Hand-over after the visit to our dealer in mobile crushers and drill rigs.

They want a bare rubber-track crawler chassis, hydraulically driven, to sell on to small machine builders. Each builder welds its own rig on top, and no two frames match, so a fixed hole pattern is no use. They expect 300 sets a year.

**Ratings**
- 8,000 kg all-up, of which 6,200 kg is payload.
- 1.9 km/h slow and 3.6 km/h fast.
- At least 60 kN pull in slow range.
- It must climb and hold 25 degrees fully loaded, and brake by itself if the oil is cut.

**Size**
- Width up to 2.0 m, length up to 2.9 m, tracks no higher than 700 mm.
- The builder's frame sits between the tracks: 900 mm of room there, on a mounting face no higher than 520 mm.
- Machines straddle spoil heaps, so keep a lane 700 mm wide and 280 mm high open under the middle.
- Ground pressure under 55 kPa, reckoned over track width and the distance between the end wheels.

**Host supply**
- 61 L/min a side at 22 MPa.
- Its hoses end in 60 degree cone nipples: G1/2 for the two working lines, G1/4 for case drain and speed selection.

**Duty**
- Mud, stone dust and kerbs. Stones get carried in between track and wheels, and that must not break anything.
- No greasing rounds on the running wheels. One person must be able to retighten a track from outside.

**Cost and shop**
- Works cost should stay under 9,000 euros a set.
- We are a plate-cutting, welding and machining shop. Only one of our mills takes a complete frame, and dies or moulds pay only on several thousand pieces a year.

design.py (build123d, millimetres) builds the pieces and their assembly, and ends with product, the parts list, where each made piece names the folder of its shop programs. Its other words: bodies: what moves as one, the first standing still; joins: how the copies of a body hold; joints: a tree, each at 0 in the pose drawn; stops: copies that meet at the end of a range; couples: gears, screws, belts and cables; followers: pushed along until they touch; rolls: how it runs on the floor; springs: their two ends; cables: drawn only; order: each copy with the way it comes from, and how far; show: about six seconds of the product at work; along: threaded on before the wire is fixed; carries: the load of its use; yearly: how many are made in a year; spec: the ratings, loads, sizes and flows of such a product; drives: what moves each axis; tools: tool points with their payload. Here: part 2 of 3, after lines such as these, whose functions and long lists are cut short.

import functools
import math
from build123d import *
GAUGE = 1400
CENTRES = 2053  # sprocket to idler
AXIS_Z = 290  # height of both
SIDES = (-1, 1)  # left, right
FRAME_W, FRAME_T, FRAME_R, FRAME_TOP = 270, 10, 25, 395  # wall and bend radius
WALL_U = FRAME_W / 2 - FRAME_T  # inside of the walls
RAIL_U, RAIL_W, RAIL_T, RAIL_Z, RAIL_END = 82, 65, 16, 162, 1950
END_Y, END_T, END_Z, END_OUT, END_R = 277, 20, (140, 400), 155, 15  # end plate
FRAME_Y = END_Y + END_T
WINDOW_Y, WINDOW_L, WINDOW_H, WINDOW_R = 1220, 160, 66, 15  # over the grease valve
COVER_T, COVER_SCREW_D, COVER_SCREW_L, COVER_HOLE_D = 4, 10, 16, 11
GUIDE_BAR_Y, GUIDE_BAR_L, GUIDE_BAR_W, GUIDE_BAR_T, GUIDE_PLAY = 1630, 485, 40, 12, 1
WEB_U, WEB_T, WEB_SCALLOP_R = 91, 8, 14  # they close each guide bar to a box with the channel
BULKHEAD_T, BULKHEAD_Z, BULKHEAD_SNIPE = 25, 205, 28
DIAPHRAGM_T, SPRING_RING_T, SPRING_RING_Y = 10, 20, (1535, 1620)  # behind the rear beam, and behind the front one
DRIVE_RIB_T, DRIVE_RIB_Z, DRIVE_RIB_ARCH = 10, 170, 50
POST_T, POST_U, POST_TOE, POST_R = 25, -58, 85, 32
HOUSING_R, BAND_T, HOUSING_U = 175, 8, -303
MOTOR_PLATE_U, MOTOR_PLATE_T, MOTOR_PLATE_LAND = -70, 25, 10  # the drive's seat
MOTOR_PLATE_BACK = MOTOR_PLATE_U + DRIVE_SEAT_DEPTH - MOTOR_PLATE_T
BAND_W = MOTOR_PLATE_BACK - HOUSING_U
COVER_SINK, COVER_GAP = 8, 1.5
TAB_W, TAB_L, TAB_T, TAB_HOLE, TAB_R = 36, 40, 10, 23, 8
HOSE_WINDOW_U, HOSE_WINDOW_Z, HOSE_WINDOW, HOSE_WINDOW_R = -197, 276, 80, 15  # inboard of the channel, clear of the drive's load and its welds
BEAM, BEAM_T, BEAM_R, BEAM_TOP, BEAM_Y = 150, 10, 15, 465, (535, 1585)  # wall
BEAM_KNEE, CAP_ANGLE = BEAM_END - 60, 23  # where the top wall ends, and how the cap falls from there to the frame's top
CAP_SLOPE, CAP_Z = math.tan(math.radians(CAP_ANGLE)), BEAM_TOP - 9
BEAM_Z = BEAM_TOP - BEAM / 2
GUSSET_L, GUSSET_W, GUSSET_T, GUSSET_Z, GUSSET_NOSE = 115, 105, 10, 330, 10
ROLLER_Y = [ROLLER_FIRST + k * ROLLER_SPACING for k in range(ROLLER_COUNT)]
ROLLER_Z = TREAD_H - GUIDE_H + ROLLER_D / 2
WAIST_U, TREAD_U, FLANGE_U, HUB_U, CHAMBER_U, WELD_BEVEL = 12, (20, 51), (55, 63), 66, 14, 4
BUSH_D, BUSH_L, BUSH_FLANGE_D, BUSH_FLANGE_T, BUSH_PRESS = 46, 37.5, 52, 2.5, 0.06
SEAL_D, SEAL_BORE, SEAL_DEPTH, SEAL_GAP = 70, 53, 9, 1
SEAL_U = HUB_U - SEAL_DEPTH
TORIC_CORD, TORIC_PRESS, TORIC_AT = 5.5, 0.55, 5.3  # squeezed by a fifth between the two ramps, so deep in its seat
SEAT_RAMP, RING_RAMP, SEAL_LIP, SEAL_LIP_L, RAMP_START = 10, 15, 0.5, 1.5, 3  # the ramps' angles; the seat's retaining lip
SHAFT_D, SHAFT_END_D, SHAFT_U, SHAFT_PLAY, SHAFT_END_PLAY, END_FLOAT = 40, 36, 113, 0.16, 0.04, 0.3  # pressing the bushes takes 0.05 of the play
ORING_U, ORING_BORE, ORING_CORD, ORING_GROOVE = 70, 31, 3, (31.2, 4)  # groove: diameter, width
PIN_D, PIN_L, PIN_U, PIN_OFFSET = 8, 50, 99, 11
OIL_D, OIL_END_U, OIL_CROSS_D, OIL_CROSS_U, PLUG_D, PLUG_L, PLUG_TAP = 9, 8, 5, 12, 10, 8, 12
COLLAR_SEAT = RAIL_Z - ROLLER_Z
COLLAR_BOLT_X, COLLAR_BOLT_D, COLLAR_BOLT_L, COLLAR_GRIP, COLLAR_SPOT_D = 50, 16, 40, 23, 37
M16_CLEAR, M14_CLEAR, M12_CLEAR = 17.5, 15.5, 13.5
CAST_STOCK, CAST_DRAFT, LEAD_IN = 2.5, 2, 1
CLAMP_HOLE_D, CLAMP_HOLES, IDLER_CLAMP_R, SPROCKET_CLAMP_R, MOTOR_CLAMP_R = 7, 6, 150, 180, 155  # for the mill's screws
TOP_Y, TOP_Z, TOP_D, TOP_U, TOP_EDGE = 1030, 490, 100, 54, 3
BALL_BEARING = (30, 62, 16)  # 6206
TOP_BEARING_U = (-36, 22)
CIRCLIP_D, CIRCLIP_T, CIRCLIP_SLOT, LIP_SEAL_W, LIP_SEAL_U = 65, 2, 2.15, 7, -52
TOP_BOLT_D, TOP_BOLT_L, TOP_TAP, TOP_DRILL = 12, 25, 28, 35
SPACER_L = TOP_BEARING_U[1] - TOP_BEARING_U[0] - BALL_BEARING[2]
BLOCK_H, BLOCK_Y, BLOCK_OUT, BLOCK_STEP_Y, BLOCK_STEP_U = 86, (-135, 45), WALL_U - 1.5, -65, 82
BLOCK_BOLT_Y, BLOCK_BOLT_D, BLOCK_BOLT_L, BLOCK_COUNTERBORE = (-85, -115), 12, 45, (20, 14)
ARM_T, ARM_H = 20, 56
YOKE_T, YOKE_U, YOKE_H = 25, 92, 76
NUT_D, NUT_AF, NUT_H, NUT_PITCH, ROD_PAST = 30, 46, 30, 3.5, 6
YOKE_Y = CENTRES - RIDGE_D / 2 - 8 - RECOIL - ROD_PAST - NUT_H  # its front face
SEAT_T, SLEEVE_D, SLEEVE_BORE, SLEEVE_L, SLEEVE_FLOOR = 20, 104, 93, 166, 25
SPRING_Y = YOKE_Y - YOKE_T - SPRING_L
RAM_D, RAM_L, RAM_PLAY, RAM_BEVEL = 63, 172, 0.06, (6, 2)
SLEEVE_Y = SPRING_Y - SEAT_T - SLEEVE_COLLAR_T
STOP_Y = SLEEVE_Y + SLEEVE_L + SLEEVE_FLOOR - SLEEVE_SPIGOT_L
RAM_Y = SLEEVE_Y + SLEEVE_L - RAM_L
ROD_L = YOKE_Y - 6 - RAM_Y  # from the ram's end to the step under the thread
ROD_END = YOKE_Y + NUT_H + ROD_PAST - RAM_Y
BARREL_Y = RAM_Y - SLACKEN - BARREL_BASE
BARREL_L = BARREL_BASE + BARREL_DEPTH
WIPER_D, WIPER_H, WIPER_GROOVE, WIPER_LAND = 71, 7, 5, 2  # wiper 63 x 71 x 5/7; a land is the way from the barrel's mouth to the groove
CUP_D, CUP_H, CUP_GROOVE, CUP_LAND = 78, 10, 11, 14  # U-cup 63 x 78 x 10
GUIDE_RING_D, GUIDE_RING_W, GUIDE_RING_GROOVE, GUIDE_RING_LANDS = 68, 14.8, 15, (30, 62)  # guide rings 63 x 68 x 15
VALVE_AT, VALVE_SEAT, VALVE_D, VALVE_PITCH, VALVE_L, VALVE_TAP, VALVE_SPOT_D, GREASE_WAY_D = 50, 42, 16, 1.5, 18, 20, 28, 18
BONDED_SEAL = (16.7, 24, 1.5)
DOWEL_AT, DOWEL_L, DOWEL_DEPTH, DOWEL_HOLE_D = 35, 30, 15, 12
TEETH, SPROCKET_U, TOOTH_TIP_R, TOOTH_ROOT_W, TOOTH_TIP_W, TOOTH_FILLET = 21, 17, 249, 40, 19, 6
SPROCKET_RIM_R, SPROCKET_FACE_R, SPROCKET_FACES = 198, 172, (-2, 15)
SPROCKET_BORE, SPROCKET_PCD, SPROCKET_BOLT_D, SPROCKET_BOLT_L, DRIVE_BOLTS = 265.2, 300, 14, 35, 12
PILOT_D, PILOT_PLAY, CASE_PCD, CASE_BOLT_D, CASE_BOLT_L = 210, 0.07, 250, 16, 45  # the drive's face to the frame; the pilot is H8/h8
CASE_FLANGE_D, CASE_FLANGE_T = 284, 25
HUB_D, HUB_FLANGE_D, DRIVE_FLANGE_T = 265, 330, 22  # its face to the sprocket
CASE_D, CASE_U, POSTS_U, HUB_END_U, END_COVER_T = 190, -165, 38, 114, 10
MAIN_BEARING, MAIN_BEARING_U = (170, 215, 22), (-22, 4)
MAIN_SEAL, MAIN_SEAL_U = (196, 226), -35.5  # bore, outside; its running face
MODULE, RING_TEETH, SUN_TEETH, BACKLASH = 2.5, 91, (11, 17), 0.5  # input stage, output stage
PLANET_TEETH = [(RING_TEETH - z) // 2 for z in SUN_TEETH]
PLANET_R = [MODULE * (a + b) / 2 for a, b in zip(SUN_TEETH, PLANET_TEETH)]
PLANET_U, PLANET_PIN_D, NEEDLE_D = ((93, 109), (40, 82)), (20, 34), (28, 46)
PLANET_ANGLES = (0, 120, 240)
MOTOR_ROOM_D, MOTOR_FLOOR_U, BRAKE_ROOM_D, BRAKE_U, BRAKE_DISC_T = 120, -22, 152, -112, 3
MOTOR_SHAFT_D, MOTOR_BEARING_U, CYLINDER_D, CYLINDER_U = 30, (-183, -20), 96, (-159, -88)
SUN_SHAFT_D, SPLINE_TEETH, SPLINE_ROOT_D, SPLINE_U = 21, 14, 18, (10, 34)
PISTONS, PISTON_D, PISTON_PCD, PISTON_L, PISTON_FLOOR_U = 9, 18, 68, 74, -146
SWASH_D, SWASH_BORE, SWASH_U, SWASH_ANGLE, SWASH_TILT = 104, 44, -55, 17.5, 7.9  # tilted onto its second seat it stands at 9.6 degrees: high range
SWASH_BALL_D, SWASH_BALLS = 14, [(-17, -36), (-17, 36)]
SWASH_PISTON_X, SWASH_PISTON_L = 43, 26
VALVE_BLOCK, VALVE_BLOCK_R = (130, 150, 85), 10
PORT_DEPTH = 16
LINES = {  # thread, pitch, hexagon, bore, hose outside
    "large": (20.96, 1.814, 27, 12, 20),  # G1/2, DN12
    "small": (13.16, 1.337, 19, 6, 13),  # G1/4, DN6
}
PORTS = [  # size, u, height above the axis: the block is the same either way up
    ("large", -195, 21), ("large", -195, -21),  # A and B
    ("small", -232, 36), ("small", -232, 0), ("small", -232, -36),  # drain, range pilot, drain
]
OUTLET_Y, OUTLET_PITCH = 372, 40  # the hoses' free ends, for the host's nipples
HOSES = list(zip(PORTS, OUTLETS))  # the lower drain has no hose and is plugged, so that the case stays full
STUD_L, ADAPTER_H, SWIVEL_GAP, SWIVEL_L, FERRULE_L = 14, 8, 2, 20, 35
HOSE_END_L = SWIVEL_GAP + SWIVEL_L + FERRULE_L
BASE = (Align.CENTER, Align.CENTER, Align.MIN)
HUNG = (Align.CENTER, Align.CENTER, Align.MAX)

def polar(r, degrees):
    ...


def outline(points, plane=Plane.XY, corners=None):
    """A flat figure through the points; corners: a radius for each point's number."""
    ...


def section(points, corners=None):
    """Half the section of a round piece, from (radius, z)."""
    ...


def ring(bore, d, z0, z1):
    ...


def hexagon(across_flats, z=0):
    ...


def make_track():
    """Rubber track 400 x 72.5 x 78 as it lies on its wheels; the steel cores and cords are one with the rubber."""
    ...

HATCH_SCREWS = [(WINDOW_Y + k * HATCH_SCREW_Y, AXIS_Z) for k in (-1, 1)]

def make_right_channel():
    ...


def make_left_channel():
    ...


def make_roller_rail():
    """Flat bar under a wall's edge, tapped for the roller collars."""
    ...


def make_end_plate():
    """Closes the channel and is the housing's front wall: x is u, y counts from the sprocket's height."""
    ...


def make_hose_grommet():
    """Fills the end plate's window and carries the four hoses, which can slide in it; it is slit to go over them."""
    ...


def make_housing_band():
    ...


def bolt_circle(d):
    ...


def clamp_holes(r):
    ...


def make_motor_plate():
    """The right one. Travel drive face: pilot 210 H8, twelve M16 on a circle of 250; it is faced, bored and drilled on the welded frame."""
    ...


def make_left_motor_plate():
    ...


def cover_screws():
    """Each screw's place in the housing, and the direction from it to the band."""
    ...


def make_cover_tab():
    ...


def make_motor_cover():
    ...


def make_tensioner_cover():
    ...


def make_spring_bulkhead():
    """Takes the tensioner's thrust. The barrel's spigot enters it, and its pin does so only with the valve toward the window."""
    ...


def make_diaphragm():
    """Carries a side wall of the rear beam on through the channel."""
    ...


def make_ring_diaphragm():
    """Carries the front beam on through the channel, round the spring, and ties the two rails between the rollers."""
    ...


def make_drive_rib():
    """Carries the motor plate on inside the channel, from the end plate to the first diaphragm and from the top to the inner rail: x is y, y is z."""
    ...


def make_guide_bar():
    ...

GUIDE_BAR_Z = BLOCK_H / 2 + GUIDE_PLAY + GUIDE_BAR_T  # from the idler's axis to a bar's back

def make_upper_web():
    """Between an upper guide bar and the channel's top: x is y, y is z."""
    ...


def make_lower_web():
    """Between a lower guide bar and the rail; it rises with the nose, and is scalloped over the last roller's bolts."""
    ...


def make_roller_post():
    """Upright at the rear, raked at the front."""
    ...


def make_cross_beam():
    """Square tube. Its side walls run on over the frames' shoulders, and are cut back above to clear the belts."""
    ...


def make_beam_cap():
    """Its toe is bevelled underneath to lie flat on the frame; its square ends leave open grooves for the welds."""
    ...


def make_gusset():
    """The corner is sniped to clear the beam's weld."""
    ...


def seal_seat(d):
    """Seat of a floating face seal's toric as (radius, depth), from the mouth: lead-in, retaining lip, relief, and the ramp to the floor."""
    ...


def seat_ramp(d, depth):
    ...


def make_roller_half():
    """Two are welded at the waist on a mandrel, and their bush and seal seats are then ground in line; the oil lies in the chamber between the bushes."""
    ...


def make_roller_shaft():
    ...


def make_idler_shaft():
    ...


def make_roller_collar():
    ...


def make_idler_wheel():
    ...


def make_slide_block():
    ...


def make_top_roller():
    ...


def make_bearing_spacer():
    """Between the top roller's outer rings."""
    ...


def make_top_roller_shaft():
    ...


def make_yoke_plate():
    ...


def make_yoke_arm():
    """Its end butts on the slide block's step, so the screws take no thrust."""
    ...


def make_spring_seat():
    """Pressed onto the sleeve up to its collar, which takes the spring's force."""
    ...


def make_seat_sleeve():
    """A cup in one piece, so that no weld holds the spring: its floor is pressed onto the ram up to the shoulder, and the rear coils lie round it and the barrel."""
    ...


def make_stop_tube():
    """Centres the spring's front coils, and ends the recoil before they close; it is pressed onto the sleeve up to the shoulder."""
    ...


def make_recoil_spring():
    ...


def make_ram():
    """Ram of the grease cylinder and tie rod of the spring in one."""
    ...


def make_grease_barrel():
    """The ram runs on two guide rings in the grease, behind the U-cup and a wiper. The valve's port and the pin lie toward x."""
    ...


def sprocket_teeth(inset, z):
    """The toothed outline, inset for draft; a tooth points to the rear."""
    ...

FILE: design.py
def sprocket_casting():
    """The sprocket as it leaves the sand, flat side up."""
    slope, web = math.tan(math.radians(CAST_DRAFT)), SPROCKET_FACES[0] - CAST_STOCK
    bore = SPROCKET_BORE / 2 - CAST_STOCK - 1
    hollow = [(0, SPROCKET_U), (bore, SPROCKET_U), (bore + slope * (SPROCKET_U - web), web), (SPROCKET_RIM_R - 8, web), (SPROCKET_RIM_R, -SPROCKET_U), (0, -SPROCKET_U)]
    with BuildPart() as casting:
        loft([sprocket_teeth(0, SPROCKET_U), sprocket_teeth(2 * SPROCKET_U * slope, -SPROCKET_U)], ruled=True)
        revolve(section(hollow, {3: TOOTH_FILLET}), Axis.Z, mode=Mode.SUBTRACT)
    return casting.part


def make_sprocket():
    """Travel drive face: pilot 265, twelve M14 on a circle of 300."""
    with BuildPart() as sprocket:
        add(sprocket_casting())
        for face, way in zip(SPROCKET_FACES, (-1, 1)):
            revolve(ring(0, 2 * SPROCKET_FACE_R, face, way * 2 * SPROCKET_U), Axis.Z, mode=Mode.SUBTRACT)
        Hole(SPROCKET_BORE / 2)
        with Locations((0, 0, SPROCKET_FACES[0])):
            Cone(SPROCKET_BORE / 2 + LEAD_IN, SPROCKET_BORE / 2, LEAD_IN, align=BASE, mode=Mode.SUBTRACT)
        with Locations(bolt_circle(SPROCKET_PCD)):
            Hole(M14_CLEAR / 2)
        with Locations(clamp_holes(SPROCKET_CLAMP_R)):
            Hole(CLAMP_HOLE_D / 2)
    return sprocket.part


# ======== Travel drive, bought as one unit: z is u, x runs forward

def gear(teeth, z, turn=0, inner=False):
    """Involute outline with a tooth at the angle turn; inner: the room that a ring gear's teeth leave."""
    pitch = MODULE * teeth / 2
    base = pitch * math.cos(math.radians(20))
    root, tip = (pitch - 0.7 * MODULE, pitch + 1.2 * MODULE) if inner else (pitch - 1.1 * MODULE, pitch + 0.75 * MODULE)
    involute = lambda r: math.tan(math.acos(min(base / r, 1))) - math.acos(min(base / r, 1))
    half = lambda r: math.degrees((math.pi * MODULE / 2 + (BACKLASH if inner else -BACKLASH)) / (2 * pitch) + involute(pitch) - involute(r))
    with BuildSketch(Plane.XY.offset(z)) as wheel:
        with BuildLine():
            edges = []
            for k in range(teeth):
                a = turn + 360 * k / teeth
                up, down = ([polar(r, a + way * half(r)) for r in (root, pitch, tip)] for way in (-1, 1))
                edges += [Edge.make_three_point_arc(*up), Edge.make_line(up[2], down[2]), Edge.make_three_point_arc(*down), Edge.make_line(down[0], polar(root, a + 360 / teeth - half(root)))]
            add(edges)
        make_face()
    return wheel.sketch


def make_drive_case():
    """The motor's case, which is also the hub's spindle and the carrier of the output planets."""
    pilot, seat, flange = (PILOT_D - PILOT_PLAY) / 2, MAIN_BEARING[0] / 2, MOTOR_PLATE_U + CASE_FLANGE_T
    lip, front = MAIN_SEAL_U - SEAL_GAP / 2, MOTOR_BEARING_U[1] + BALL_BEARING[2]
    outside = [
        (CASE_D / 2, CASE_U), (CASE_D / 2, MOTOR_PLATE_U - 30), (pilot, MOTOR_PLATE_U - 24), (pilot, MOTOR_PLATE_U), (CASE_FLANGE_D / 2, MOTOR_PLATE_U), (CASE_FLANGE_D / 2, flange),
        (HUB_D / 2 - 4, flange), (HUB_D / 2 - 4, lip), *[(r, lip - depth) for r, depth in seal_seat(MAIN_SEAL[1])],
        (seat + 7, lip - SEAL_DEPTH), (seat + 7, MAIN_BEARING_U[0]), (seat, MAIN_BEARING_U[0]), (seat, POSTS_U),
    ]
    inside = [
        (24, POSTS_U), (24, front + 12), (BALL_BEARING[1] / 2, front + 12), (BALL_BEARING[1] / 2, MOTOR_FLOOR_U), (MOTOR_ROOM_D / 2, MOTOR_FLOOR_U),
        (MOTOR_ROOM_D / 2, BRAKE_U), (BRAKE_ROOM_D / 2, BRAKE_U), (BRAKE_ROOM_D / 2, CASE_U),
    ]
    with BuildPart() as case:
        revolve(section(outside + inside), Axis.Z)
        with Locations((0, 0, POSTS_U)), Locations([polar(PLANET_R[1], a) for a in PLANET_ANGLES]):
            Cylinder(PLANET_PIN_D[1] / 2, PLANET_U[1][1] - POSTS_U, align=BASE)
        with Locations((0, 0, MOTOR_PLATE_U)), Locations(bolt_circle(CASE_PCD)):
            Cylinder(CASE_BOLT_D / 2, CASE_FLANGE_T, align=BASE, mode=Mode.SUBTRACT)
        with Locations((0, 0, MOTOR_FLOOR_U)):
            with Locations(SWASH_BALLS):
                Sphere(SWASH_BALL_D / 2, mode=Mode.SUBTRACT)
            with Locations((SWASH_PISTON_X, 0)):
                Cylinder(PISTON_D / 2, SWASH_PISTON_L + 2, align=BASE, mode=Mode.SUBTRACT)
    return case.part


def make_valve_block():
    """With the caps of the counterbalance and range spools and the relief valves; the oil ways in it and in the case are left out."""
    length, height, depth = VALVE_BLOCK
    with BuildPart() as block:
        revolve(ring(0, CASE_D, CASE_U - 12, CASE_U), Axis.Z)
        with BuildSketch(Plane.XY.offset(CASE_U)):
            RectangleRounded(length, height, VALVE_BLOCK_R)
        extrude(amount=-depth)
        revolve(ring(0, BALL_BEARING[1], MOTOR_BEARING_U[0], CASE_U), Axis.Z, mode=Mode.SUBTRACT)
        revolve(ring(0, BALL_BEARING[1] - 8, MOTOR_BEARING_U[0] - 3, CASE_U), Axis.Z, mode=Mode.SUBTRACT)
        with BuildSketch(Plane.XZ), Locations((-length / 6, CASE_U - depth + 28), (length / 6, CASE_U - depth + 28)):
            RegularPolygon(16, 6)
        extrude(amount=height / 2 + 14, both=True)
        with BuildSketch(Plane.XY.offset(CASE_U - depth)), GridLocations(length - 36, height - 36, 2, 2):
            RegularPolygon(10, 6)
        extrude(amount=-8)
        for size, u, z in PORTS:
            with Locations(Plane.YZ.offset(length / 2)), Locations((z, u)):
                Cylinder(LINES[size][0] / 2, PORT_DEPTH, align=HUNG, mode=Mode.SUBTRACT)
                Cylinder(LINES[size][3] / 2, 2 * PORT_DEPTH, align=HUNG, mode=Mode.SUBTRACT)
    return block.part


def make_valve_plate():
    with BuildPart() as plate:
        revolve(ring(MOTOR_SHAFT_D + 10, CYLINDER_D, CASE_U, CYLINDER_U[0]), Axis.Z)
        with BuildSketch(Plane.XY.offset(CASE_U)):
            for start in (20, 200):
                SlotArc(CenterArc((0, 0), PISTON_PCD / 2, start, 140, mode=Mode.PRIVATE), 9)
        extrude(amount=CYLINDER_U[0] - CASE_U, mode=Mode.SUBTRACT)
    return plate.part


def make_swash_plate():
    """In low range, where the pistons hold it on its first seat. The swash piston rocks it about two balls onto the second."""
    with BuildPart() as plate:
        revolve(ring(SWASH_BORE, SWASH_D, CYLINDER_U[1], MOTOR_FLOOR_U), Axis.Z)
        split(bisect_by=Plane((0, 0, SWASH_U), z_dir=(-math.sin(math.radians(SWASH_ANGLE)), 0, math.cos(math.radians(SWASH_ANGLE)))))
        split(bisect_by=Plane((SWASH_BALLS[0][0], 0, MOTOR_FLOOR_U), z_dir=(math.sin(math.radians(SWASH_TILT)), 0, -math.cos(math.radians(SWASH_TILT)))))
        with Locations((0, 0, MOTOR_FLOOR_U)), Locations(SWASH_BALLS):
            Sphere(SWASH_BALL_D / 2 + 0.02, mode=Mode.SUBTRACT)
    return plate.part


def make_swash_ball():
    with BuildPart() as ball:
        Sphere(SWASH_BALL_D / 2)
    return ball.part


def spline():
    """The sun shaft's serration, at its inner end."""
    return outline([polar((SPLINE_ROOT_D if k % 2 else SUN_SHAFT_D) / 2, 180 * k / SPLINE_TEETH) for k in range(2 * SPLINE_TEETH)], Plane.XY.offset(SPLINE_U[0]))


def make_motor_shaft():
    with BuildPart() as shaft:
        revolve(ring(0, MOTOR_SHAFT_D, MOTOR_BEARING_U[0], SPLINE_U[1]), Axis.Z)
        extrude(spline(), SPLINE_U[1] - SPLINE_U[0], dir=(0, 0, 1), mode=Mode.SUBTRACT)
    return shaft.part


def make_sun_shaft():
    """The input sun. It goes in last, through the carrier, and floats in the motor shaft's spline."""
    with BuildPart() as shaft:
        extrude(spline(), SPLINE_U[1] - SPLINE_U[0], dir=(0, 0, 1))
        revolve(ring(0, SUN_SHAFT_D, SPLINE_U[1], PLANET_U[0][0]), Axis.Z)
        extrude(gear(SUN_TEETH[0], PLANET_U[0][0], 180 / SUN_TEETH[0]), PLANET_U[0][1] - PLANET_U[0][0], dir=(0, 0, 1))
    return shaft.part


PISTON_PLACES = [polar(PISTON_PCD / 2, 360 * k / PISTONS) for k in range(PISTONS)]


def make_cylinder_block():
    with BuildPart() as block:
        revolve(ring(MOTOR_SHAFT_D, CYLINDER_D, *CYLINDER_U), Axis.Z)
        with Locations((0, 0, PISTON_FLOOR_U)), Locations(PISTON_PLACES):
            Cylinder(PISTON_D / 2, PISTON_L, align=BASE, mode=Mode.SUBTRACT)
            Hole(4)
    return block.part


def piston_u(x):
    """The centre of a piston's head, which bears on the swash plate."""
    return SWASH_U + x * math.tan(math.radians(SWASH_ANGLE)) - PISTON_D / 2 / math.cos(math.radians(SWASH_ANGLE))


def plunger(length):
    """Round-headed, with the head's centre at the origin."""
    r = PISTON_D / 2 - 0.02
    with BuildPart() as piston:
        with BuildSketch(Plane.XZ):
            with BuildLine():
                RadiusArc((0, r), (r, 0), r)
                Polyline((r, 0), (r, r - length), (0, r - length), (0, r))
            make_face()
        revolve(axis=Axis.Z)
    return piston.part


def make_piston():
    """Piston and shoe as one."""
    return plunger(PISTON_L)


def make_swash_piston():
    return plunger(SWASH_PISTON_L)


def plain_ring(bore, d, z0, z1):
    with BuildPart() as part:
        revolve(ring(bore, d, z0, z1), Axis.Z)
    return part.part


def make_brake_disc():
    return plain_ring(CYLINDER_D, BRAKE_ROOM_D - 8, -BRAKE_DISC_T, 0)


def make_brake_plate():
    return plain_ring(CYLINDER_D + 8, BRAKE_ROOM_D, -BRAKE_DISC_T, 0)


BRAKE_PISTON_U = (CASE_U + 10, BRAKE_U - 5 * BRAKE_DISC_T)


def make_brake_piston():
    (back, face), bore = BRAKE_PISTON_U, CYLINDER_D / 2 + 4
    with BuildPart() as piston:
        revolve(section([(bore, back), (BRAKE_ROOM_D / 2, back), (BRAKE_ROOM_D / 2, face - 10), (BRAKE_ROOM_D / 2 - 8, face - 10), (BRAKE_ROOM_D / 2 - 8, face), (bore, face)]), Axis.Z)
    return piston.part


def make_brake_spring():
    bore, r, back = CYLINDER_D / 2 + 6, BRAKE_ROOM_D / 2 - 1, BRAKE_PISTON_U[0]
    with BuildPart() as spring:
        revolve(section([(r, CASE_U), (r, CASE_U + 6), (bore, back), (bore, back - 6)]), Axis.Z)
    return spring.part


def make_ring_nut():
    top = MAIN_BEARING_U[1] + MAIN_BEARING[2]
    with BuildPart() as nut:
        revolve(ring(MAIN_BEARING[0], MAIN_BEARING[0] + 20, top, POSTS_U - 2), Axis.Z)
        with Locations((0, 0, POSTS_U - 6)), PolarLocations(MAIN_BEARING[0] / 2 + 10, 4):
            Box(10, 14, 8, align=BASE, mode=Mode.SUBTRACT)
    return nut.part


def make_drive_hub():
    """The rotating hub with the ring gear cut in it; the outer main bearing passes inside the teeth."""
    bore, face, lip = MAIN_BEARING[1] / 2, SPROCKET_FACES[0], MAIN_SEAL_U + SEAL_GAP / 2
    a, b = MAIN_BEARING_U[0] + MAIN_BEARING[2], MAIN_BEARING_U[1]
    profile = [
        (HUB_D / 2, lip), (HUB_D / 2, face - DRIVE_FLANGE_T), (HUB_FLANGE_D / 2, face - DRIVE_FLANGE_T), (HUB_FLANGE_D / 2, face), (HUB_D / 2, face), (HUB_D / 2, face + 24),
        (HUB_D / 2 - 1.5, face + 27), (HUB_D / 2 - 1.5, HUB_END_U), (bore - 5, HUB_END_U), (bore - 5, POSTS_U), (bore, POSTS_U),
        (bore, b), (bore - 5, b), (bore - 5, a), (bore, a), (bore, lip + SEAL_DEPTH), *[(r, lip + depth) for r, depth in reversed(seal_seat(MAIN_SEAL[1]))],
    ]
    with BuildPart() as hub:
        revolve(section(profile), Axis.Z)
        extrude(gear(RING_TEETH, POSTS_U, inner=True), HUB_END_U - POSTS_U, dir=(0, 0, 1), mode=Mode.SUBTRACT)
        with Locations(bolt_circle(SPROCKET_PCD)):
            Hole(SPROCKET_BOLT_D / 2)
    return hub.part


def make_drive_end_cover():
    """With its screws and its fill, level and drain plugs."""
    face, pilot, r = HUB_END_U + END_COVER_T, MODULE * (RING_TEETH / 2 - 0.75), HUB_D / 2 - 1.5
    with BuildPart() as cover:
        revolve(section([(0, HUB_END_U - 3), (pilot, HUB_END_U - 3), (pilot, HUB_END_U), (r, HUB_END_U), (r, face - 2), (r - 2, face), (0, face)]), Axis.Z)
        with BuildSketch(Plane.XY.offset(face)):
            with Locations(bolt_circle(HUB_D - 22)):
                RegularPolygon(7.5, 6)
            with Locations([polar(HUB_D / 2 - 45, a) for a in (90, 180, 270)]):
                Circle(11)
                RegularPolygon(4.6, 6, mode=Mode.SUBTRACT)
        extrude(amount=5)
    return cover.part


def planet(stage):
    z0, z1 = PLANET_U[stage]
    with BuildPart() as wheel:
        extrude(gear(PLANET_TEETH[stage], z0), z1 - z0, dir=(0, 0, 1))
        Hole(NEEDLE_D[stage] / 2)
    return wheel.part


def make_input_planet():
    return planet(0)


def make_output_planet():
    return planet(1)


def make_input_needle_bearing():
    return plain_ring(PLANET_PIN_D[0], NEEDLE_D[0] - 0.06, *PLANET_U[0])


def make_output_needle_bearing():
    return plain_ring(PLANET_PIN_D[1], NEEDLE_D[1] - 0.06, *PLANET_U[1])


def make_planet_carrier():
    """Carries the input planets, and is the output stage's sun."""
    disc = (PLANET_U[1][1] + 0.5, PLANET_U[0][0] - 0.5)
    with BuildPart() as carrier:
        extrude(gear(SUN_TEETH[1], PLANET_U[1][0]), disc[0] - PLANET_U[1][0], dir=(0, 0, 1))
        revolve(ring(0, 2 * PLANET_R[0] + NEEDLE_D[0] + 14, *disc), Axis.Z)
        with Locations((0, 0, disc[1])), Locations([polar(PLANET_R[0], a) for a in PLANET_ANGLES]):
            Cylinder(PLANET_PIN_D[0] / 2, HUB_END_U - 3.5 - disc[1], align=BASE)
        Hole(SUN_SHAFT_D / 2 + 0.5)
    return carrier.part


def race(bore, d, width, outer, press=0.0):
    """One ring of a ball bearing; the balls are one with the outer ring."""
    split_d = bore + 0.36 * (d - bore)
    near, far = (split_d + 0.06, d + press) if outer else (bore, split_d)
    with BuildPart() as part:
        revolve(ring(near, far, 0, width), Axis.Z)
        chamfer(edges().filter_by(GeomType.CIRCLE).group_by(SortBy.RADIUS)[-1 if outer else 0], 0.6)
        if outer:
            for z in (0, width - 0.5):
                revolve(ring(bore, d - 0.3 * (d - bore), z, z + 0.5), Axis.Z, mode=Mode.SUBTRACT)
    return part.part


def make_main_bearing_inner():
    return race(*MAIN_BEARING, False)


def make_main_bearing_outer():
    return race(*MAIN_BEARING, True)


def make_bearing_inner():
    return race(*BALL_BEARING, False)


def make_bearing_outer():
    return race(*BALL_BEARING, True)


def toric_r(d):
    """The radius on which a toric lies in a seat of that diameter."""
    return seat_ramp(d, TORIC_AT) - (TORIC_CORD / 2 - TORIC_PRESS) / math.cos(math.radians(SEAT_RAMP))


def face_seal_ring(bore, d):
    """One lapped iron ring of a floating face seal, running face on z = 0; its toric bears on the ramp."""
    r, tail, slope = d / 2, SEAL_DEPTH - SEAL_GAP / 2, math.radians(RING_RAMP)
    ramp = [(toric_r(d) - (TORIC_CORD / 2 - TORIC_PRESS) / math.cos(slope) - (z - TORIC_AT - SEAL_GAP / 2) * math.tan(slope), z) for z in (2.5, tail)]
    with BuildPart() as seal:
        revolve(section([(bore / 2, 0.8), (r - 5, 0), (r - 1.5, 0), (r - 1.5, 2), *ramp, (bore / 2, tail)]), Axis.Z)
    return seal.part


def toric(d):
    """The rubber ring that rolls between the ramps of seat and seal ring, clear of the floor, and so loads the faces softly."""
    with BuildPart() as rubber, Locations((0, 0, TORIC_AT + SEAL_GAP / 2)):
        Torus(toric_r(d), TORIC_CORD / 2)
    return rubber.part


def make_main_seal_toric():
    return toric(MAIN_SEAL[1])


def make_face_seal_toric():
    return toric(SEAL_D)


def make_main_seal_ring():
    return face_seal_ring(*MAIN_SEAL)


def make_face_seal_ring():
    return face_seal_ring(SEAL_BORE, SEAL_D)


def make_lip_seal():
    """Shaft seal 30 x 62 x 7, open toward +z."""
    r, outer, w = BALL_BEARING[0] / 2, BALL_BEARING[1] / 2, LIP_SEAL_W
    with BuildPart() as seal:
        revolve(section([(r + 1.5, 0), (outer, 0), (outer, w), (outer - 2, w), (outer - 2, 2), (r + 3.5, 2), (r + 3.5, w - 1), (r + 1, w - 1), (r, w - 2.5), (r + 1.5, 2)]), Axis.Z)
    return seal.part


# ======== Standard parts

def make_bush():
    r = (BUSH_D + BUSH_PRESS) / 2
    with BuildPart() as bush:
        revolve(section([(SHAFT_D / 2, -BUSH_L), (r - 0.5, -BUSH_L), (r, 1.5 - BUSH_L), (r, 0), (BUSH_FLANGE_D / 2, 0), (BUSH_FLANGE_D / 2, BUSH_FLANGE_T), (SHAFT_D / 2, BUSH_FLANGE_T)]), Axis.Z)
    return bush.part


def make_o_ring():
    with BuildPart() as o_ring:
        Torus((ORING_BORE + ORING_CORD) / 2, ORING_CORD / 2)
    return o_ring.part


def spring_pin(length):
    with BuildPart() as pin:
        Cylinder(PIN_D / 2, length)
        chamfer(edges().filter_by(GeomType.CIRCLE), 0.6)
        Hole(PIN_D / 2 - 1.5)
    return pin.part


def make_spring_pin():
    return spring_pin(PIN_L)


def make_barrel_pin():
    return spring_pin(DOWEL_L)


def make_oil_plug():
    with BuildPart() as plug:
        Cylinder(PLUG_D / 2, PLUG_L, align=HUNG)
        extrude(hexagon(5), -4, mode=Mode.SUBTRACT)
    return plug.part


def make_circlip():
    with BuildPart() as clip:
        with BuildSketch():
            Circle(CIRCLIP_D / 2)
            with Locations((0, -0.8)):
                Circle(CIRCLIP_D / 2 - 4.8, mode=Mode.SUBTRACT)
            Rectangle(8, CIRCLIP_D, align=(Align.CENTER, Align.MAX), mode=Mode.SUBTRACT)
        extrude(amount=CIRCLIP_T)
    return clip.part


def make_u_cup():
    """Heel on z = 0, lips toward the grease."""
    r, w, h = RAM_D / 2, (CUP_D - RAM_D) / 2, CUP_H
    shape = [(0.5, 0.55), (0.3, 1), (0.05, 1), (-0.14, 0.82), (0.05, 0.4), (0.07, 0), (0.93, 0), (0.95, 0.4), (1.14, 0.82), (0.95, 1), (0.7, 1)]
    with BuildPart() as cup:
        revolve(section([(r + a * w, b * h) for a, b in shape]), Axis.Z)
    return cup.part


def make_wiper():
    """Back on z = 0; its lip looks out along z and is drawn into the ram as far as it is stretched."""
    r, w = RAM_D / 2, WIPER_GROOVE - 0.2
    with BuildPart() as wiper:
        revolve(section([(r + 0.8, 0), (WIPER_D / 2 + 0.3, 0), (WIPER_D / 2 + 0.3, w), (r + 1.8, w), (r + 0.6, WIPER_H), (r - 0.4, WIPER_H), (r + 0.8, w - 1)]), Axis.Z)
    return wiper.part


def make_guide_ring():
    """Split, so that it folds into its groove."""
    with BuildPart() as guide:
        revolve(ring(RAM_D, GUIDE_RING_D, 0, GUIDE_RING_W), Axis.Z)
        Box(GUIDE_RING_D, 2, GUIDE_RING_W, align=(Align.MIN, Align.CENTER, Align.MIN), mode=Mode.SUBTRACT)
    return guide.part


def make_bonded_seal():
    return plain_ring(*BONDED_SEAL[:2], 0, BONDED_SEAL[2])


def make_grease_valve():
    """Track adjuster valve with a DIN 71412 head."""
    with BuildPart() as valve:
        Cylinder(VALVE_D / 2, VALVE_L, align=HUNG)
        Cylinder(BONDED_SEAL[1] / 2, 3, align=BASE)
        extrude(hexagon(22, 3), 32)
        revolve(section([(0, 35), (5, 35), (5, 40), (2.2, 43), (3.25, 46), (2, 49), (0, 49)]), Axis.Z)
        with Locations((0, 0, 30)):
            Cylinder(2, 30 + VALVE_L, align=HUNG, mode=Mode.SUBTRACT)
    return valve.part


def make_tie_rod_nut():
    with BuildPart() as nut:
        extrude(hexagon(NUT_AF), NUT_H - 6)
        Cylinder(NUT_AF / 2 - 1, NUT_H, align=BASE)
        Hole(NUT_D / 2)
    return nut.part


def hexagon_bolt(d, length, across_flats, head, flange=0):
    with BuildPart() as bolt:
        extrude(hexagon(across_flats), head)
        revolve(section([(0, 0), (across_flats, 0), (across_flats, head - across_flats * 0.29), (across_flats / 2, head), (0, head)]), Axis.Z, mode=Mode.INTERSECT)
        revolve(section([(0, -length), (d / 2 - 0.6, -length), (d / 2, 0.6 - length), (d / 2, 0), (0, 0)]), Axis.Z)
        if flange:
            revolve(section([(0, 0), (flange / 2, 0), (flange / 2, 2.4), (across_flats / 2 - 1, 5.5), (0, 5.5)]), Axis.Z)
    return bolt.part


def cap_screw(d, length, key):
    with BuildPart() as screw:
        revolve(section([(0, -length), (d / 2 - 0.6, -length), (d / 2, 0.6 - length), (d / 2, 0), (0.75 * d, 0), (0.75 * d, 0.9 * d), (0.66 * d, d), (0, d)]), Axis.Z)
        extrude(hexagon(key, d), -0.55 * d, mode=Mode.SUBTRACT)
    return screw.part


def make_roller_bolt():
    return hexagon_bolt(COLLAR_BOLT_D, COLLAR_BOLT_L, 21, 14.4, 35)


def make_sprocket_bolt():
    return hexagon_bolt(SPROCKET_BOLT_D, SPROCKET_BOLT_L, 21, 8.8)


def make_top_roller_bolt():
    return hexagon_bolt(TOP_BOLT_D, TOP_BOLT_L, 16, 11.5, 26)


def make_cover_screw():
    return hexagon_bolt(COVER_SCREW_D, COVER_SCREW_L, 16, 6.4)


def make_drive_screw():
    return cap_screw(CASE_BOLT_D, CASE_BOLT_L, 14)


def make_block_screw():
    return cap_screw(BLOCK_BOLT_D, BLOCK_BOLT_L, 10)


def adapter(size):
    """BSP stud and 60 degree cone nipple; z = 0 is the port's face."""
    d, _, across_flats, bore, _ = LINES[size]
    with BuildPart() as fitting:
        revolve(ring(0, d, -STUD_L, ADAPTER_H + STUD_L), Axis.Z)
        extrude(hexagon(across_flats), ADAPTER_H)
        Hole(bore / 2)
    return fitting.part


def hose_end(size):
    """Swivel nut and crimped ferrule; z = 0 is the foot of the nipple that it is screwed on."""
    d, _, across_flats, bore, hose = LINES[size]
    with BuildPart() as end:
        extrude(hexagon(across_flats, SWIVEL_GAP), SWIVEL_L)
        revolve(section([(0, SWIVEL_L), (hose / 2, SWIVEL_L), (hose / 2, SWIVEL_L + 6), (hose / 2 + 2.5, SWIVEL_L + 8), (hose / 2 + 2.5, HOSE_END_L), (0, HOSE_END_L)]), Axis.Z)
        Cylinder(d / 2, STUD_L, align=BASE, mode=Mode.SUBTRACT)
        Hole(bore / 2)
    return end.part


def make_large_adapter():
    return adapter("large")


def make_small_adapter():
    return adapter("small")


def make_large_hose_end():
    return hose_end("large")


def make_small_hose_end():
    return hose_end("small")


def make_drain_plug():
    with BuildPart() as plug:
        Cylinder(LINES["small"][0] / 2, 12, align=HUNG)
        Cylinder(LINES["small"][2] / 2, 5, align=BASE)
        extrude(hexagon(6, 5), -7, mode=Mode.SUBTRACT)
    return plug.part


# ======== Places

X, Y, Z = Vector(1, 0, 0), Vector(0, 1, 0), Vector(0, 0, 1)


def spot(side, u, y, z):
    return [side * (GAUGE / 2 + u), y, z]


def at(side, u, y, z, x_dir=X, z_dir=Z):
    return Location(Plane(spot(side, u, y, z), x_dir, z_dir))


def axle(side, y, z, way=1, u=0):
    """z looks outboard (way 1) or inboard (way -1) from the belt's centre, x forward."""
    return at(side, 0, y, z, Y, X * side * way) * Pos(0, 0, u)


def upright(side, y, z, way):
    """z looks to the right (way 1) or left (way -1), y up."""
    return at(side, 0, y, z, Y * way, X * way)


def plate(side, u, thickness, y=0, z=AXIS_Z):
    """A flat piece that stands lengthwise, from u outboard."""
    return at(side, u if side > 0 else u + thickness, y, z, Y, X)


def along(side, y, u=0, z=AXIS_Z):
    """z looks forward, x outboard."""
    return at(side, u, y, z, X * side, Y)


def cross_plate(side, y, thickness):
    """A flat piece that stands across, from y forward: x outboard, y up."""
    return at(side, 0, y + thickness if side > 0 else y, AXIS_Z, X * side, -Y * side)


def drive(side, u=0):
    return axle(side, 0, AXIS_Z, u=u)


def planet_place(side, stage, angle):
    return drive(side) * Pos(*polar(PLANET_R[stage], angle)) * Rot(0, 0, angle * (1 - RING_TEETH / PLANET_TEETH[stage]))


def cap_place(side, y):
    return Location(Plane((side * BEAM_KNEE, y, CAP_Z), (side, 0, -CAP_SLOPE), (side * CAP_SLOPE, 0, 1)))


def port(side, u, height):
    return at(side, u, VALVE_BLOCK[0] / 2, AXIS_Z + height, Z, Y)


def ports(size):
    return [port(s, u, height) for s in SIDES for (kind, u, height), _ in HOSES if kind == size]


def hose_ends(size):
    """Those on the drives' adapters, then the free ones."""
    free = [at(s, u, OUTLET_Y, z, Z, -Y) for s in SIDES for (kind, _, _), (u, z) in HOSES if kind == size]
    return [place * Pos(0, 0, ADAPTER_H) for place in ports(size)] + free


FLIP = Rot(180, 0, 0)
ROLLERS = [(s, y) for s in SIDES for y in ROLLER_Y]
ROLLER_ENDS = [upright(s, y, ROLLER_Z, way) for s, y in ROLLERS for way in (-1, 1)]
IDLER_ENDS = [at(s, 0, CENTRES, AXIS_Z, Y, X * way) for s in SIDES for way in (-1, 1)]
WHEEL_ENDS = ROLLER_ENDS + IDLER_ENDS
COVER_U = HOUSING_U + COVER_SINK

if __name__ == "__main__":
    make = functools.cache(lambda function: function())
    assembly = Compound(children=[
        at(-1, 0, 0, 0) * make_left_channel(),  # Left channel-1
        at(1, 0, 0, 0) * make_right_channel(),  # Right channel-1
        *[at(s, s * w * (RAIL_U + RAIL_W / 2), FRAME_Y, RAIL_Z + RAIL_T / 2, Y, -Z * w) * make(make_roller_rail) for s in SIDES for w in (-1, 1)],  # Roller rail
        *[cross_plate(s, END_Y, END_T) * make(make_end_plate) for s in SIDES],  # End plate

        at(1, MOTOR_PLATE_BACK + MOTOR_PLATE_T / 2, 0, AXIS_Z, Y, X) * make_motor_plate(),  # Motor plate-1
        at(-1, MOTOR_PLATE_BACK + MOTOR_PLATE_T / 2, 0, AXIS_Z, Y, X) * make_left_motor_plate(),  # Left motor plate-1
        *[plate(s, HOUSING_U, BAND_W) * make(make_housing_band) for s in SIDES],  # Housing band
        *[plate(s, COVER_U + COVER_T, TAB_T) * Pos(*p) * Rot(0, 0, a) * make(make_cover_tab) for s in SIDES for p, a in cover_screws()],  # Cover tab
        *[cross_plate(s, BARREL_Y - BULKHEAD_T, BULKHEAD_T) * make(make_spring_bulkhead) for s in SIDES],  # Spring bulkhead
        *[at(s, w * (WALL_U - GUIDE_BAR_W / 2), GUIDE_BAR_Y, AXIS_Z + k * (GUIDE_BAR_Z - GUIDE_BAR_T / 2)) * make(make_guide_bar) for s in SIDES for w in (-1, 1) for k in (-1, 1)],  # Guide bar
        *[plate(s, u, WEB_T, z=0) * make(make_upper_web) for s in SIDES for u in (-WEB_U - WEB_T, WEB_U)],  # Upper web
        *[plate(s, u, WEB_T, z=0) * make(make_lower_web) for s in SIDES for u in (-WEB_U - WEB_T, WEB_U)],  # Lower web
        *[cross_plate(s, BEAM_Y[0] + (w * (BEAM - BEAM_T) - DIAPHRAGM_T) / 2, DIAPHRAGM_T) * make(make_diaphragm) for s in SIDES for w in (-1, 1)],  # Diaphragm
        *[cross_plate(s, y - SPRING_RING_T / 2, SPRING_RING_T) * make(make_ring_diaphragm) for s in SIDES for y in SPRING_RING_Y],  # Ring diaphragm
        *[plate(s, -RAIL_U, DRIVE_RIB_T, z=0) * make(make_drive_rib) for s in SIDES],  # Drive rib
        *[plate(s, POST_U - POST_T, POST_T, TOP_Y, TOP_Z) * make(make_roller_post) for s in SIDES],  # Roller post
        *[Pos(0, y, BEAM_Z) * make(make_cross_beam) for y in BEAM_Y],  # Cross beam
        *[cap_place(s, y) * make(make_beam_cap) for s in SIDES for y in BEAM_Y],  # Beam cap
        *[at(s, -FRAME_W / 2, y + w * BEAM / 2, GUSSET_Z + GUSSET_T / 2, -X * s, -Z * s * w) * make(make_gusset) for s in SIDES for y in BEAM_Y for w in (-1, 1)],  # Gusset
        *[plate(s, COVER_U, COVER_T) * make(make_motor_cover) for s in SIDES],  # Motor cover
        *[axle(s, WINDOW_Y, AXIS_Z, u=FRAME_W / 2) * make(make_tensioner_cover) for s in SIDES],  # Tensioner cover
        *[axle(s, y, AXIS_Z + z, -1, -COVER_U) * make(make_cover_screw) for s in SIDES for (y, z), _ in cover_screws()],  # Cover screw
        *[axle(s, y, z, u=FRAME_W / 2 + COVER_T) * make(make_cover_screw) for s in SIDES for y, z in HATCH_SCREWS],  # Cover screw
        *[at(s, 0, 0, 0) * make(make_track) for s in SIDES],  # Track
        *[end * make(make_roller_half) for end in ROLLER_ENDS],  # Roller half
        *[upright(s, y, ROLLER_Z, 1) * make(make_roller_shaft) for s, y in ROLLERS],  # Roller shaft
        *[end * make(make_roller_collar) for end in ROLLER_ENDS],  # Roller collar
        *[end * Pos(k * COLLAR_BOLT_X, COLLAR_SEAT - COLLAR_GRIP, PIN_U) * Rot(90, 0, 0) * make(make_roller_bolt) for end in ROLLER_ENDS for k in (-1, 1)],  # Roller bolt
        *[end * Pos(0, 0, SEAL_U) * make(make_bush) for end in WHEEL_ENDS],  # Bush
        *[end * Pos(0, 0, HUB_U + SEAL_GAP / 2) * FLIP * make(make_face_seal_ring) for end in WHEEL_ENDS],  # Turning seal ring
        *[end * Pos(0, 0, HUB_U + SEAL_GAP / 2) * make(make_face_seal_ring) for end in WHEEL_ENDS],  # Fixed seal ring
        *[end * Pos(0, 0, HUB_U + SEAL_GAP / 2) * FLIP * make(make_face_seal_toric) for end in WHEEL_ENDS],  # Turning toric
        *[end * Pos(0, 0, HUB_U + SEAL_GAP / 2) * make(make_face_seal_toric) for end in WHEEL_ENDS],  # Fixed toric
        *[end * Pos(0, 0, ORING_U) * make(make_o_ring) for end in WHEEL_ENDS],  # O-ring
        *[end * Pos(PIN_OFFSET, -1, PIN_U) * Rot(90, 0, 0) * make(make_spring_pin) for end in WHEEL_ENDS],  # Spring pin
        *[end * Pos(0, 0, SHAFT_U) * make(make_oil_plug) for end in WHEEL_ENDS[1::2]],  # Oil plug
        *[axle(s, TOP_Y, TOP_Z) * make(make_top_roller) for s in SIDES],  # Top roller
        *[axle(s, TOP_Y, TOP_Z) * make(make_top_roller_shaft) for s in SIDES],  # Top roller shaft
        *[axle(s, TOP_Y, TOP_Z, u=u) * make(make_bearing_inner) for s in SIDES for u in TOP_BEARING_U],  # Bearing inner
        *[axle(s, TOP_Y, TOP_Z, u=u) * make(make_bearing_outer) for s in SIDES for u in TOP_BEARING_U],  # Bearing outer
        *[axle(s, TOP_Y, TOP_Z, u=TOP_BEARING_U[0] - CIRCLIP_T) * make(make_circlip) for s in SIDES],  # Circlip
        *[axle(s, TOP_Y, TOP_Z, u=LIP_SEAL_U) * make(make_lip_seal) for s in SIDES],  # Lip seal
        *[axle(s, TOP_Y, TOP_Z, u=TOP_BEARING_U[1] - SPACER_L) * make(make_bearing_spacer) for s in SIDES],  # Bearing spacer
        *[axle(s, TOP_Y, TOP_Z, -1, POST_T - POST_U) * make(make_top_roller_bolt) for s in SIDES],  # Top roller bolt
        *[end * make(make_idler_wheel) for end in IDLER_ENDS[1::2]],  # Idler wheel
        *[end * make(make_idler_shaft) for end in IDLER_ENDS[1::2]],  # Idler shaft
        *[end * make(make_slide_block) for end in IDLER_ENDS],  # Slide block
        *[end * Pos(0, 0, BLOCK_STEP_U - ARM_T) * make(make_yoke_arm) for end in IDLER_ENDS],  # Yoke arm
        *[end * Pos(x, 0, BLOCK_OUT - BLOCK_COUNTERBORE[1]) * make(make_block_screw) for end in IDLER_ENDS for x in BLOCK_BOLT_Y],  # Block screw
        *[along(s, YOKE_Y - YOKE_T) * make(make_yoke_plate) for s in SIDES],  # Yoke plate
        *[along(s, YOKE_Y) * make(make_tie_rod_nut) for s in SIDES],  # Tie rod nut
        *[along(s, SPRING_Y) * make(make_recoil_spring) for s in SIDES],  # Recoil spring
        *[along(s, STOP_Y) * make(make_stop_tube) for s in SIDES],  # Stop tube
        *[along(s, SLEEVE_Y) * make(make_seat_sleeve) for s in SIDES],  # Seat sleeve
        *[along(s, SPRING_Y - SEAT_T) * make(make_spring_seat) for s in SIDES],  # Spring seat
        *[along(s, RAM_Y) * make(make_ram) for s in SIDES],  # Ram
        *[along(s, BARREL_Y) * make(make_grease_barrel) for s in SIDES],  # Grease barrel
        *[along(s, BARREL_Y + BARREL_L - CUP_LAND) * FLIP * make(make_u_cup) for s in SIDES],  # U-cup
        *[along(s, BARREL_Y + BARREL_L - WIPER_LAND - WIPER_GROOVE) * make(make_wiper) for s in SIDES],  # Wiper
        *[along(s, BARREL_Y + BARREL_L - land - GUIDE_RING_GROOVE) * make(make_guide_ring) for s in SIDES for land in GUIDE_RING_LANDS],  # Guide ring
        *[along(s, BARREL_Y) * Pos(DOWEL_AT, 0, DOWEL_DEPTH - DOWEL_L / 2) * make(make_barrel_pin) for s in SIDES],  # Barrel pin
        *[axle(s, BARREL_Y + VALVE_AT, AXIS_Z, u=VALVE_SEAT) * make(make_bonded_seal) for s in SIDES],  # Bonded seal
        *[axle(s, BARREL_Y + VALVE_AT, AXIS_Z, u=VALVE_SEAT + BONDED_SEAL[2]) * make(make_grease_valve) for s in SIDES],  # Grease valve
        *[drive(s) * make(make_sprocket) for s in SIDES],  # Sprocket
        *[drive(s, SPROCKET_FACES[1]) * Pos(*p) * make(make_sprocket_bolt) for s in SIDES for p in bolt_circle(SPROCKET_PCD)],  # Sprocket bolt
        *[drive(s, MOTOR_PLATE_BACK) * Pos(*p) * FLIP * make(make_drive_screw) for s in SIDES for p in bolt_circle(CASE_PCD)],  # Drive screw
        *[drive(s) * make(make_drive_case) for s in SIDES],  # Drive case
        *[drive(s) * make(make_valve_block) for s in SIDES],  # Valve block
        *[drive(s) * make(make_valve_plate) for s in SIDES],  # Valve plate
        *[drive(s) * make(make_swash_plate) for s in SIDES],  # Swash plate
        *[drive(s, MOTOR_FLOOR_U) * Pos(*p) * make(make_swash_ball) for s in SIDES for p in SWASH_BALLS],  # Swash ball
        *[drive(s, MOTOR_FLOOR_U + PISTON_D / 2) * Pos(SWASH_PISTON_X, 0) * FLIP * make(make_swash_piston) for s in SIDES],  # Swash piston
        *[drive(s) * make(make_motor_shaft) for s in SIDES],  # Motor shaft
        *[drive(s) * make(make_sun_shaft) for s in SIDES],  # Sun shaft
        *[drive(s) * make(make_cylinder_block) for s in SIDES],  # Cylinder block
        *[drive(s) * Pos(x, y, piston_u(x)) * make(make_piston) for s in SIDES for x, y in PISTON_PLACES],  # Piston
        *[drive(s, u) * make(make_bearing_inner) for s in SIDES for u in MOTOR_BEARING_U],  # Motor bearing inner
        *[drive(s, u) * make(make_bearing_outer) for s in SIDES for u in MOTOR_BEARING_U],  # Motor bearing outer
        *[drive(s, MOTOR_BEARING_U[1] + BALL_BEARING[2] + 12) * FLIP * make(make_lip_seal) for s in SIDES],  # Motor shaft seal
        *[drive(s, BRAKE_U - k * BRAKE_DISC_T) * make(make_brake_plate) for s in SIDES for k in (0, 2, 4)],  # Brake plate
        *[drive(s, BRAKE_U - k * BRAKE_DISC_T) * make(make_brake_disc) for s in SIDES for k in (1, 3)],  # Brake disc
        *[drive(s) * make(make_brake_piston) for s in SIDES],  # Brake piston
        *[drive(s) * make(make_brake_spring) for s in SIDES],  # Brake spring
        *[drive(s, u) * make(make_main_bearing_inner) for s in SIDES for u in MAIN_BEARING_U],  # Main bearing inner
        *[drive(s, u) * make(make_main_bearing_outer) for s in SIDES for u in MAIN_BEARING_U],  # Main bearing outer
        *[drive(s) * make(make_ring_nut) for s in SIDES],  # Ring nut
        *[drive(s, MAIN_SEAL_U) * FLIP * make(make_main_seal_ring) for s in SIDES],  # Case seal ring
        *[drive(s, MAIN_SEAL_U) * make(make_main_seal_ring) for s in SIDES],  # Hub seal ring
        *[drive(s, MAIN_SEAL_U) * FLIP * make(make_main_seal_toric) for s in SIDES],  # Case toric
        *[drive(s, MAIN_SEAL_U) * make(make_main_seal_toric) for s in SIDES],  # Hub toric
        *[drive(s) * make(make_drive_hub) for s in SIDES],  # Drive hub
        *[drive(s) * make(make_drive_end_cover) for s in SIDES],  # Drive end cover
        *[drive(s) * make(make_planet_carrier) for s in SIDES],  # Planet carrier
        *[planet_place(s, 0, a) * make(make_input_planet) for s in SIDES for a in PLANET_ANGLES],  # Input planet
        *[planet_place(s, 1, a) * make(make_output_planet) for s in SIDES for a in PLANET_ANGLES],  # Output planet
        *[planet_place(s, 0, a) * make(make_input_needle_bearing) for s in SIDES for a in PLANET_ANGLES],  # Input needle bearing
        *[planet_place(s, 1, a) * make(make_output_needle_bearing) for s in SIDES for a in PLANET_ANGLES],  # Output needle bearing
        *[cross_plate(s, END_Y, END_T) * Pos(HOSE_WINDOW_U, HOSE_WINDOW_Z - AXIS_Z) * make(make_hose_grommet) for s in SIDES],  # Hose grommet
        *[port(s, *PORTS[-1][1:]) * make(make_drain_plug) for s in SIDES],  # Drain plug
        *[place * make(make_large_adapter) for place in ports("large")],  # Large adapter
        *[place * make(make_small_adapter) for place in ports("small")],  # Small adapter
        *[place * make(make_large_hose_end) for place in hose_ends("large")],  # Large hose end
        *[place * make(make_small_hose_end) for place in hose_ends("small")],  # Small hose end
    ])

# ======== Product

FRAME_PAINT, GEAR_PAINT, DRIVE_PAINT = "#4f6468 paint", "#26282a paint", "#202426 paint"
BEAM_PAINT = "#c9c7cf paint"
S355, S235, C45, CRMO, NBR = "structural steel S355", "mild steel S235", "steel C45", "alloy steel 42CrMo4", "rubber NBR"
DRIVE_UNIT = "hydraulic travel drive 8600 N m: two-speed axial piston motor 49.2/26.3 ml, disc brake and planetary reducer 57.9:1"
FACE_SEAL, BEARING = "floating face seal 53 x 70 x 19", "deep groove ball bearing 6206-2RS, 30 x 62 x 16, sealed and greased"


def thread(male, d, pitch, start, end):
    return {"male": male, "d": d, "pitch": pitch, "from": list(start), "to": list(end)}


def axial(male, d, pitch, z0, z1, x=0, y=0):
    return thread(male, d, pitch, (x, y, z0), (x, y, z1))


def made(name, material, finish, *threads):
    return {name: {"folder": name.lower().replace(" ", "_"), "material": material, "finish": finish, **({"threads": list(threads)} if threads else {})}}


def bought(name, sold_as, finish, grams, *threads, material="steel"):
    return {name: {"bought": sold_as, "finish": finish, "material": material, "grams": grams, **({"threads": list(threads)} if threads else {})}}


def drive_part(name, grams, finish="steel", *threads):
    return bought(name, DRIVE_UNIT, finish, grams, *threads)


def fittings(size, port_name, bore_name):
    d, pitch = LINES[size][:2]
    name, light = size.capitalize(), 1 if size == "large" else 0.5
    stud, nipple = axial(True, d, pitch, 0, -STUD_L), axial(True, d, pitch, ADAPTER_H, ADAPTER_H + STUD_L)
    return {
        **bought(f"{name} adapter", f"hydraulic adapter {port_name} stud to {port_name} cone, 350 bar", "zinc steel", 80 * light, stud, nipple),
        **bought(f"{name} hose end", f"crimped swivel end {port_name} of a {bore_name} hydraulic hose, 275 bar", "zinc steel", 160 * light, axial(False, d, pitch, SWIVEL_GAP, STUD_L)),
    }


# Every screw goes in with medium threadlocker. Class 10.9: drive screws and roller bolts 305 N m, sprocket bolts 195, block screws 120; the rest 8.8.
pieces = {
    **made("Left channel", S355, FRAME_PAINT), **made("Right channel", S355, FRAME_PAINT), **made("Roller rail", S355, FRAME_PAINT), **made("End plate", S355, FRAME_PAINT),
    **made("Motor plate", S355, FRAME_PAINT), **made("Housing band", S355, FRAME_PAINT), **made("Cover tab", S355, FRAME_PAINT), **made("Spring bulkhead", S355, FRAME_PAINT),
    **made("Guide bar", S355, FRAME_PAINT), **made("Roller post", S355, FRAME_PAINT), **made("Cross beam", S355, BEAM_PAINT), **made("Beam cap", S355, FRAME_PAINT),
    **made("Left motor plate", S355, FRAME_PAINT), **made("Drive rib", S355, FRAME_PAINT), **made("Diaphragm", S355, FRAME_PAINT), **made("Ring diaphragm", S355, FRAME_PAINT),
    **made("Upper web", S355, FRAME_PAINT), **made("Lower web", S355, FRAME_PAINT), **made("Hose grommet", NBR, "black rubber"),
    **made("Gusset", S355, FRAME_PAINT), **made("Motor cover", S235, FRAME_PAINT), **made("Tensioner cover", S235, FRAME_PAINT),
    **made("Roller half", C45, GEAR_PAINT), **made("Roller shaft", CRMO, "blackened steel"), **made("Roller collar", "ductile iron", GEAR_PAINT),
    **made("Top roller", C45, GEAR_PAINT), **made("Top roller shaft", CRMO, "blackened steel"), **made("Bearing spacer", S355, "blackened steel"),
    **made("Idler wheel", CRMO, GEAR_PAINT), **made("Idler shaft", CRMO, "blackened steel"), **made("Slide block", S355, GEAR_PAINT),
    **made("Yoke arm", S355, GEAR_PAINT), **made("Yoke plate", S355, GEAR_PAINT), **made("Spring seat", S355, GEAR_PAINT), **made("Stop tube", S355, GEAR_PAINT),
    **made("Seat sleeve", CRMO, GEAR_PAINT),
    **made("Recoil spring", "spring steel", GEAR_PAINT), **made("Ram", CRMO, "chrome", axial(True, NUT_D, NUT_PITCH, ROD_L, ROD_END)), **made("Grease barrel", C45, GEAR_PAINT),
    **made("Sprocket", CRMO, GEAR_PAINT),
    **bought("Track", "rubber track 400 x 72.5 x 78, endless belt with steel cores and cords", "#4e4c52 rubber", 262000, material="rubber NR"),
    **bought("Bush", "flanged bimetal bush 40 x 46 x 40", "bronze", 140, material="bronze"),
    **bought("Turning seal ring", FACE_SEAL, "steel", 58), **bought("Fixed seal ring", FACE_SEAL, "steel", 58),
    **bought("Turning toric", FACE_SEAL, "black rubber", 6, material=NBR), **bought("Fixed toric", FACE_SEAL, "black rubber", 6, material=NBR),
    **bought("Bearing inner", BEARING, "steel", 70), **bought("Bearing outer", BEARING, "steel", 130),
    **bought("Lip seal", "rotary shaft seal 30 x 62 x 7, type AS, nbr", "black rubber", 25, material=NBR),
    **bought("U-cup", "hydraulic rod seal 63 x 78 x 10, polyurethane u-cup, 400 bar", "#2a55a8 plastic", 16, material="TPU"),
    **bought("Wiper", "rod wiper 63 x 71 x 5/7, polyurethane", "#2a55a8 plastic", 5, material="TPU"),
    **bought("Guide ring", "split rod guide ring 63 x 68 x 15, acetal", "black plastic", 11, material="acetal (POM)"),
    **bought("Bonded seal", "bonded seal M16, 16.7 x 24 x 1.5, nitrile, 400 bar", "zinc steel", 2),
    **bought("Circlip", "bore circlip DIN 472 62 x 2, groove 65 x 2.15", "blackened steel", 11, material="spring steel"),
    **bought("Spring pin", "heavy spring pin 8 x 50, ISO 8752", "blackened steel", 11, material="spring steel"),
    **bought("Barrel pin", "heavy spring pin 8 x 30, ISO 8752", "blackened steel", 7, material="spring steel"),
    **bought("Oil plug", "taper screw plug DIN906 M10x1, steel, hexagon socket 5", "zinc steel", 4, axial(True, PLUG_D, 1, 0, -PLUG_L)),
    **bought("Grease valve", "track adjuster grease valve M16x1.5, hexagon 22", "zinc steel", 130, axial(True, VALVE_D, VALVE_PITCH, 0, -VALVE_L)),
    **bought("Tie rod nut", "self-locking hexagon nut ISO 7042 M30, class 10", "zinc steel", 250, axial(False, NUT_D, NUT_PITCH, 0, NUT_H)),
    **bought("Roller bolt", "hex flange bolt M16 x 40, class 10.9, DIN 6921", "zinc steel", 115, axial(True, COLLAR_BOLT_D, 2, 0, -COLLAR_BOLT_L)),
    **bought("Top roller bolt", "hex flange bolt M12 x 25, class 8.8, DIN 6921", "zinc steel", 45, axial(True, TOP_BOLT_D, 1.75, 0, -TOP_BOLT_L)),
    "O-ring": {"bought": f"ORING {ORING_BORE}x{ORING_CORD}"},
    "Cover screw": {"bought": f"ISO4017 M{COVER_SCREW_D}x{COVER_SCREW_L}"},
    "Sprocket bolt": {"bought": f"ISO4017 M{SPROCKET_BOLT_D}x{SPROCKET_BOLT_L}"},
    "Drive screw": {"bought": f"ISO4762 M{CASE_BOLT_D}x{CASE_BOLT_L}"},
    "Block screw": {"bought": f"ISO4762 M{BLOCK_BOLT_D}x{BLOCK_BOLT_L}"},
    **bought("Drain plug", "screw plug G1/4 with captive nitrile seal, hexagon socket 6", "zinc steel", 20, axial(True, *LINES["small"][:2], 0, -12)),
    **fittings("large", "G1/2", "DN12"), **fittings("small", "G1/4", "DN6"),
    **drive_part("Drive case", 32500, DRIVE_PAINT, *[axial(False, CASE_BOLT_D, 2, MOTOR_PLATE_U, MOTOR_PLATE_U + CASE_FLANGE_T, *p) for p in bolt_circle(CASE_PCD)]),
    **drive_part("Valve block", 10500, DRIVE_PAINT, *[thread(False, *LINES[size][:2], (VALVE_BLOCK[0] / 2, z, u), (VALVE_BLOCK[0] / 2 - PORT_DEPTH, z, u)) for size, u, z in PORTS]),
    **drive_part("Drive hub", 21000, DRIVE_PAINT, *[axial(False, SPROCKET_BOLT_D, 2, SPROCKET_FACES[0], SPROCKET_FACES[0] - DRIVE_FLANGE_T, *p) for p in bolt_circle(SPROCKET_PCD)]),
    **drive_part("Drive end cover", 5200, DRIVE_PAINT), **drive_part("Valve plate", 220, "bronze"), **drive_part("Swash plate", 1750), **drive_part("Motor shaft", 1150),
    **drive_part("Swash ball", 11), **drive_part("Swash piston", 46), **drive_part("Sun shaft", 290),
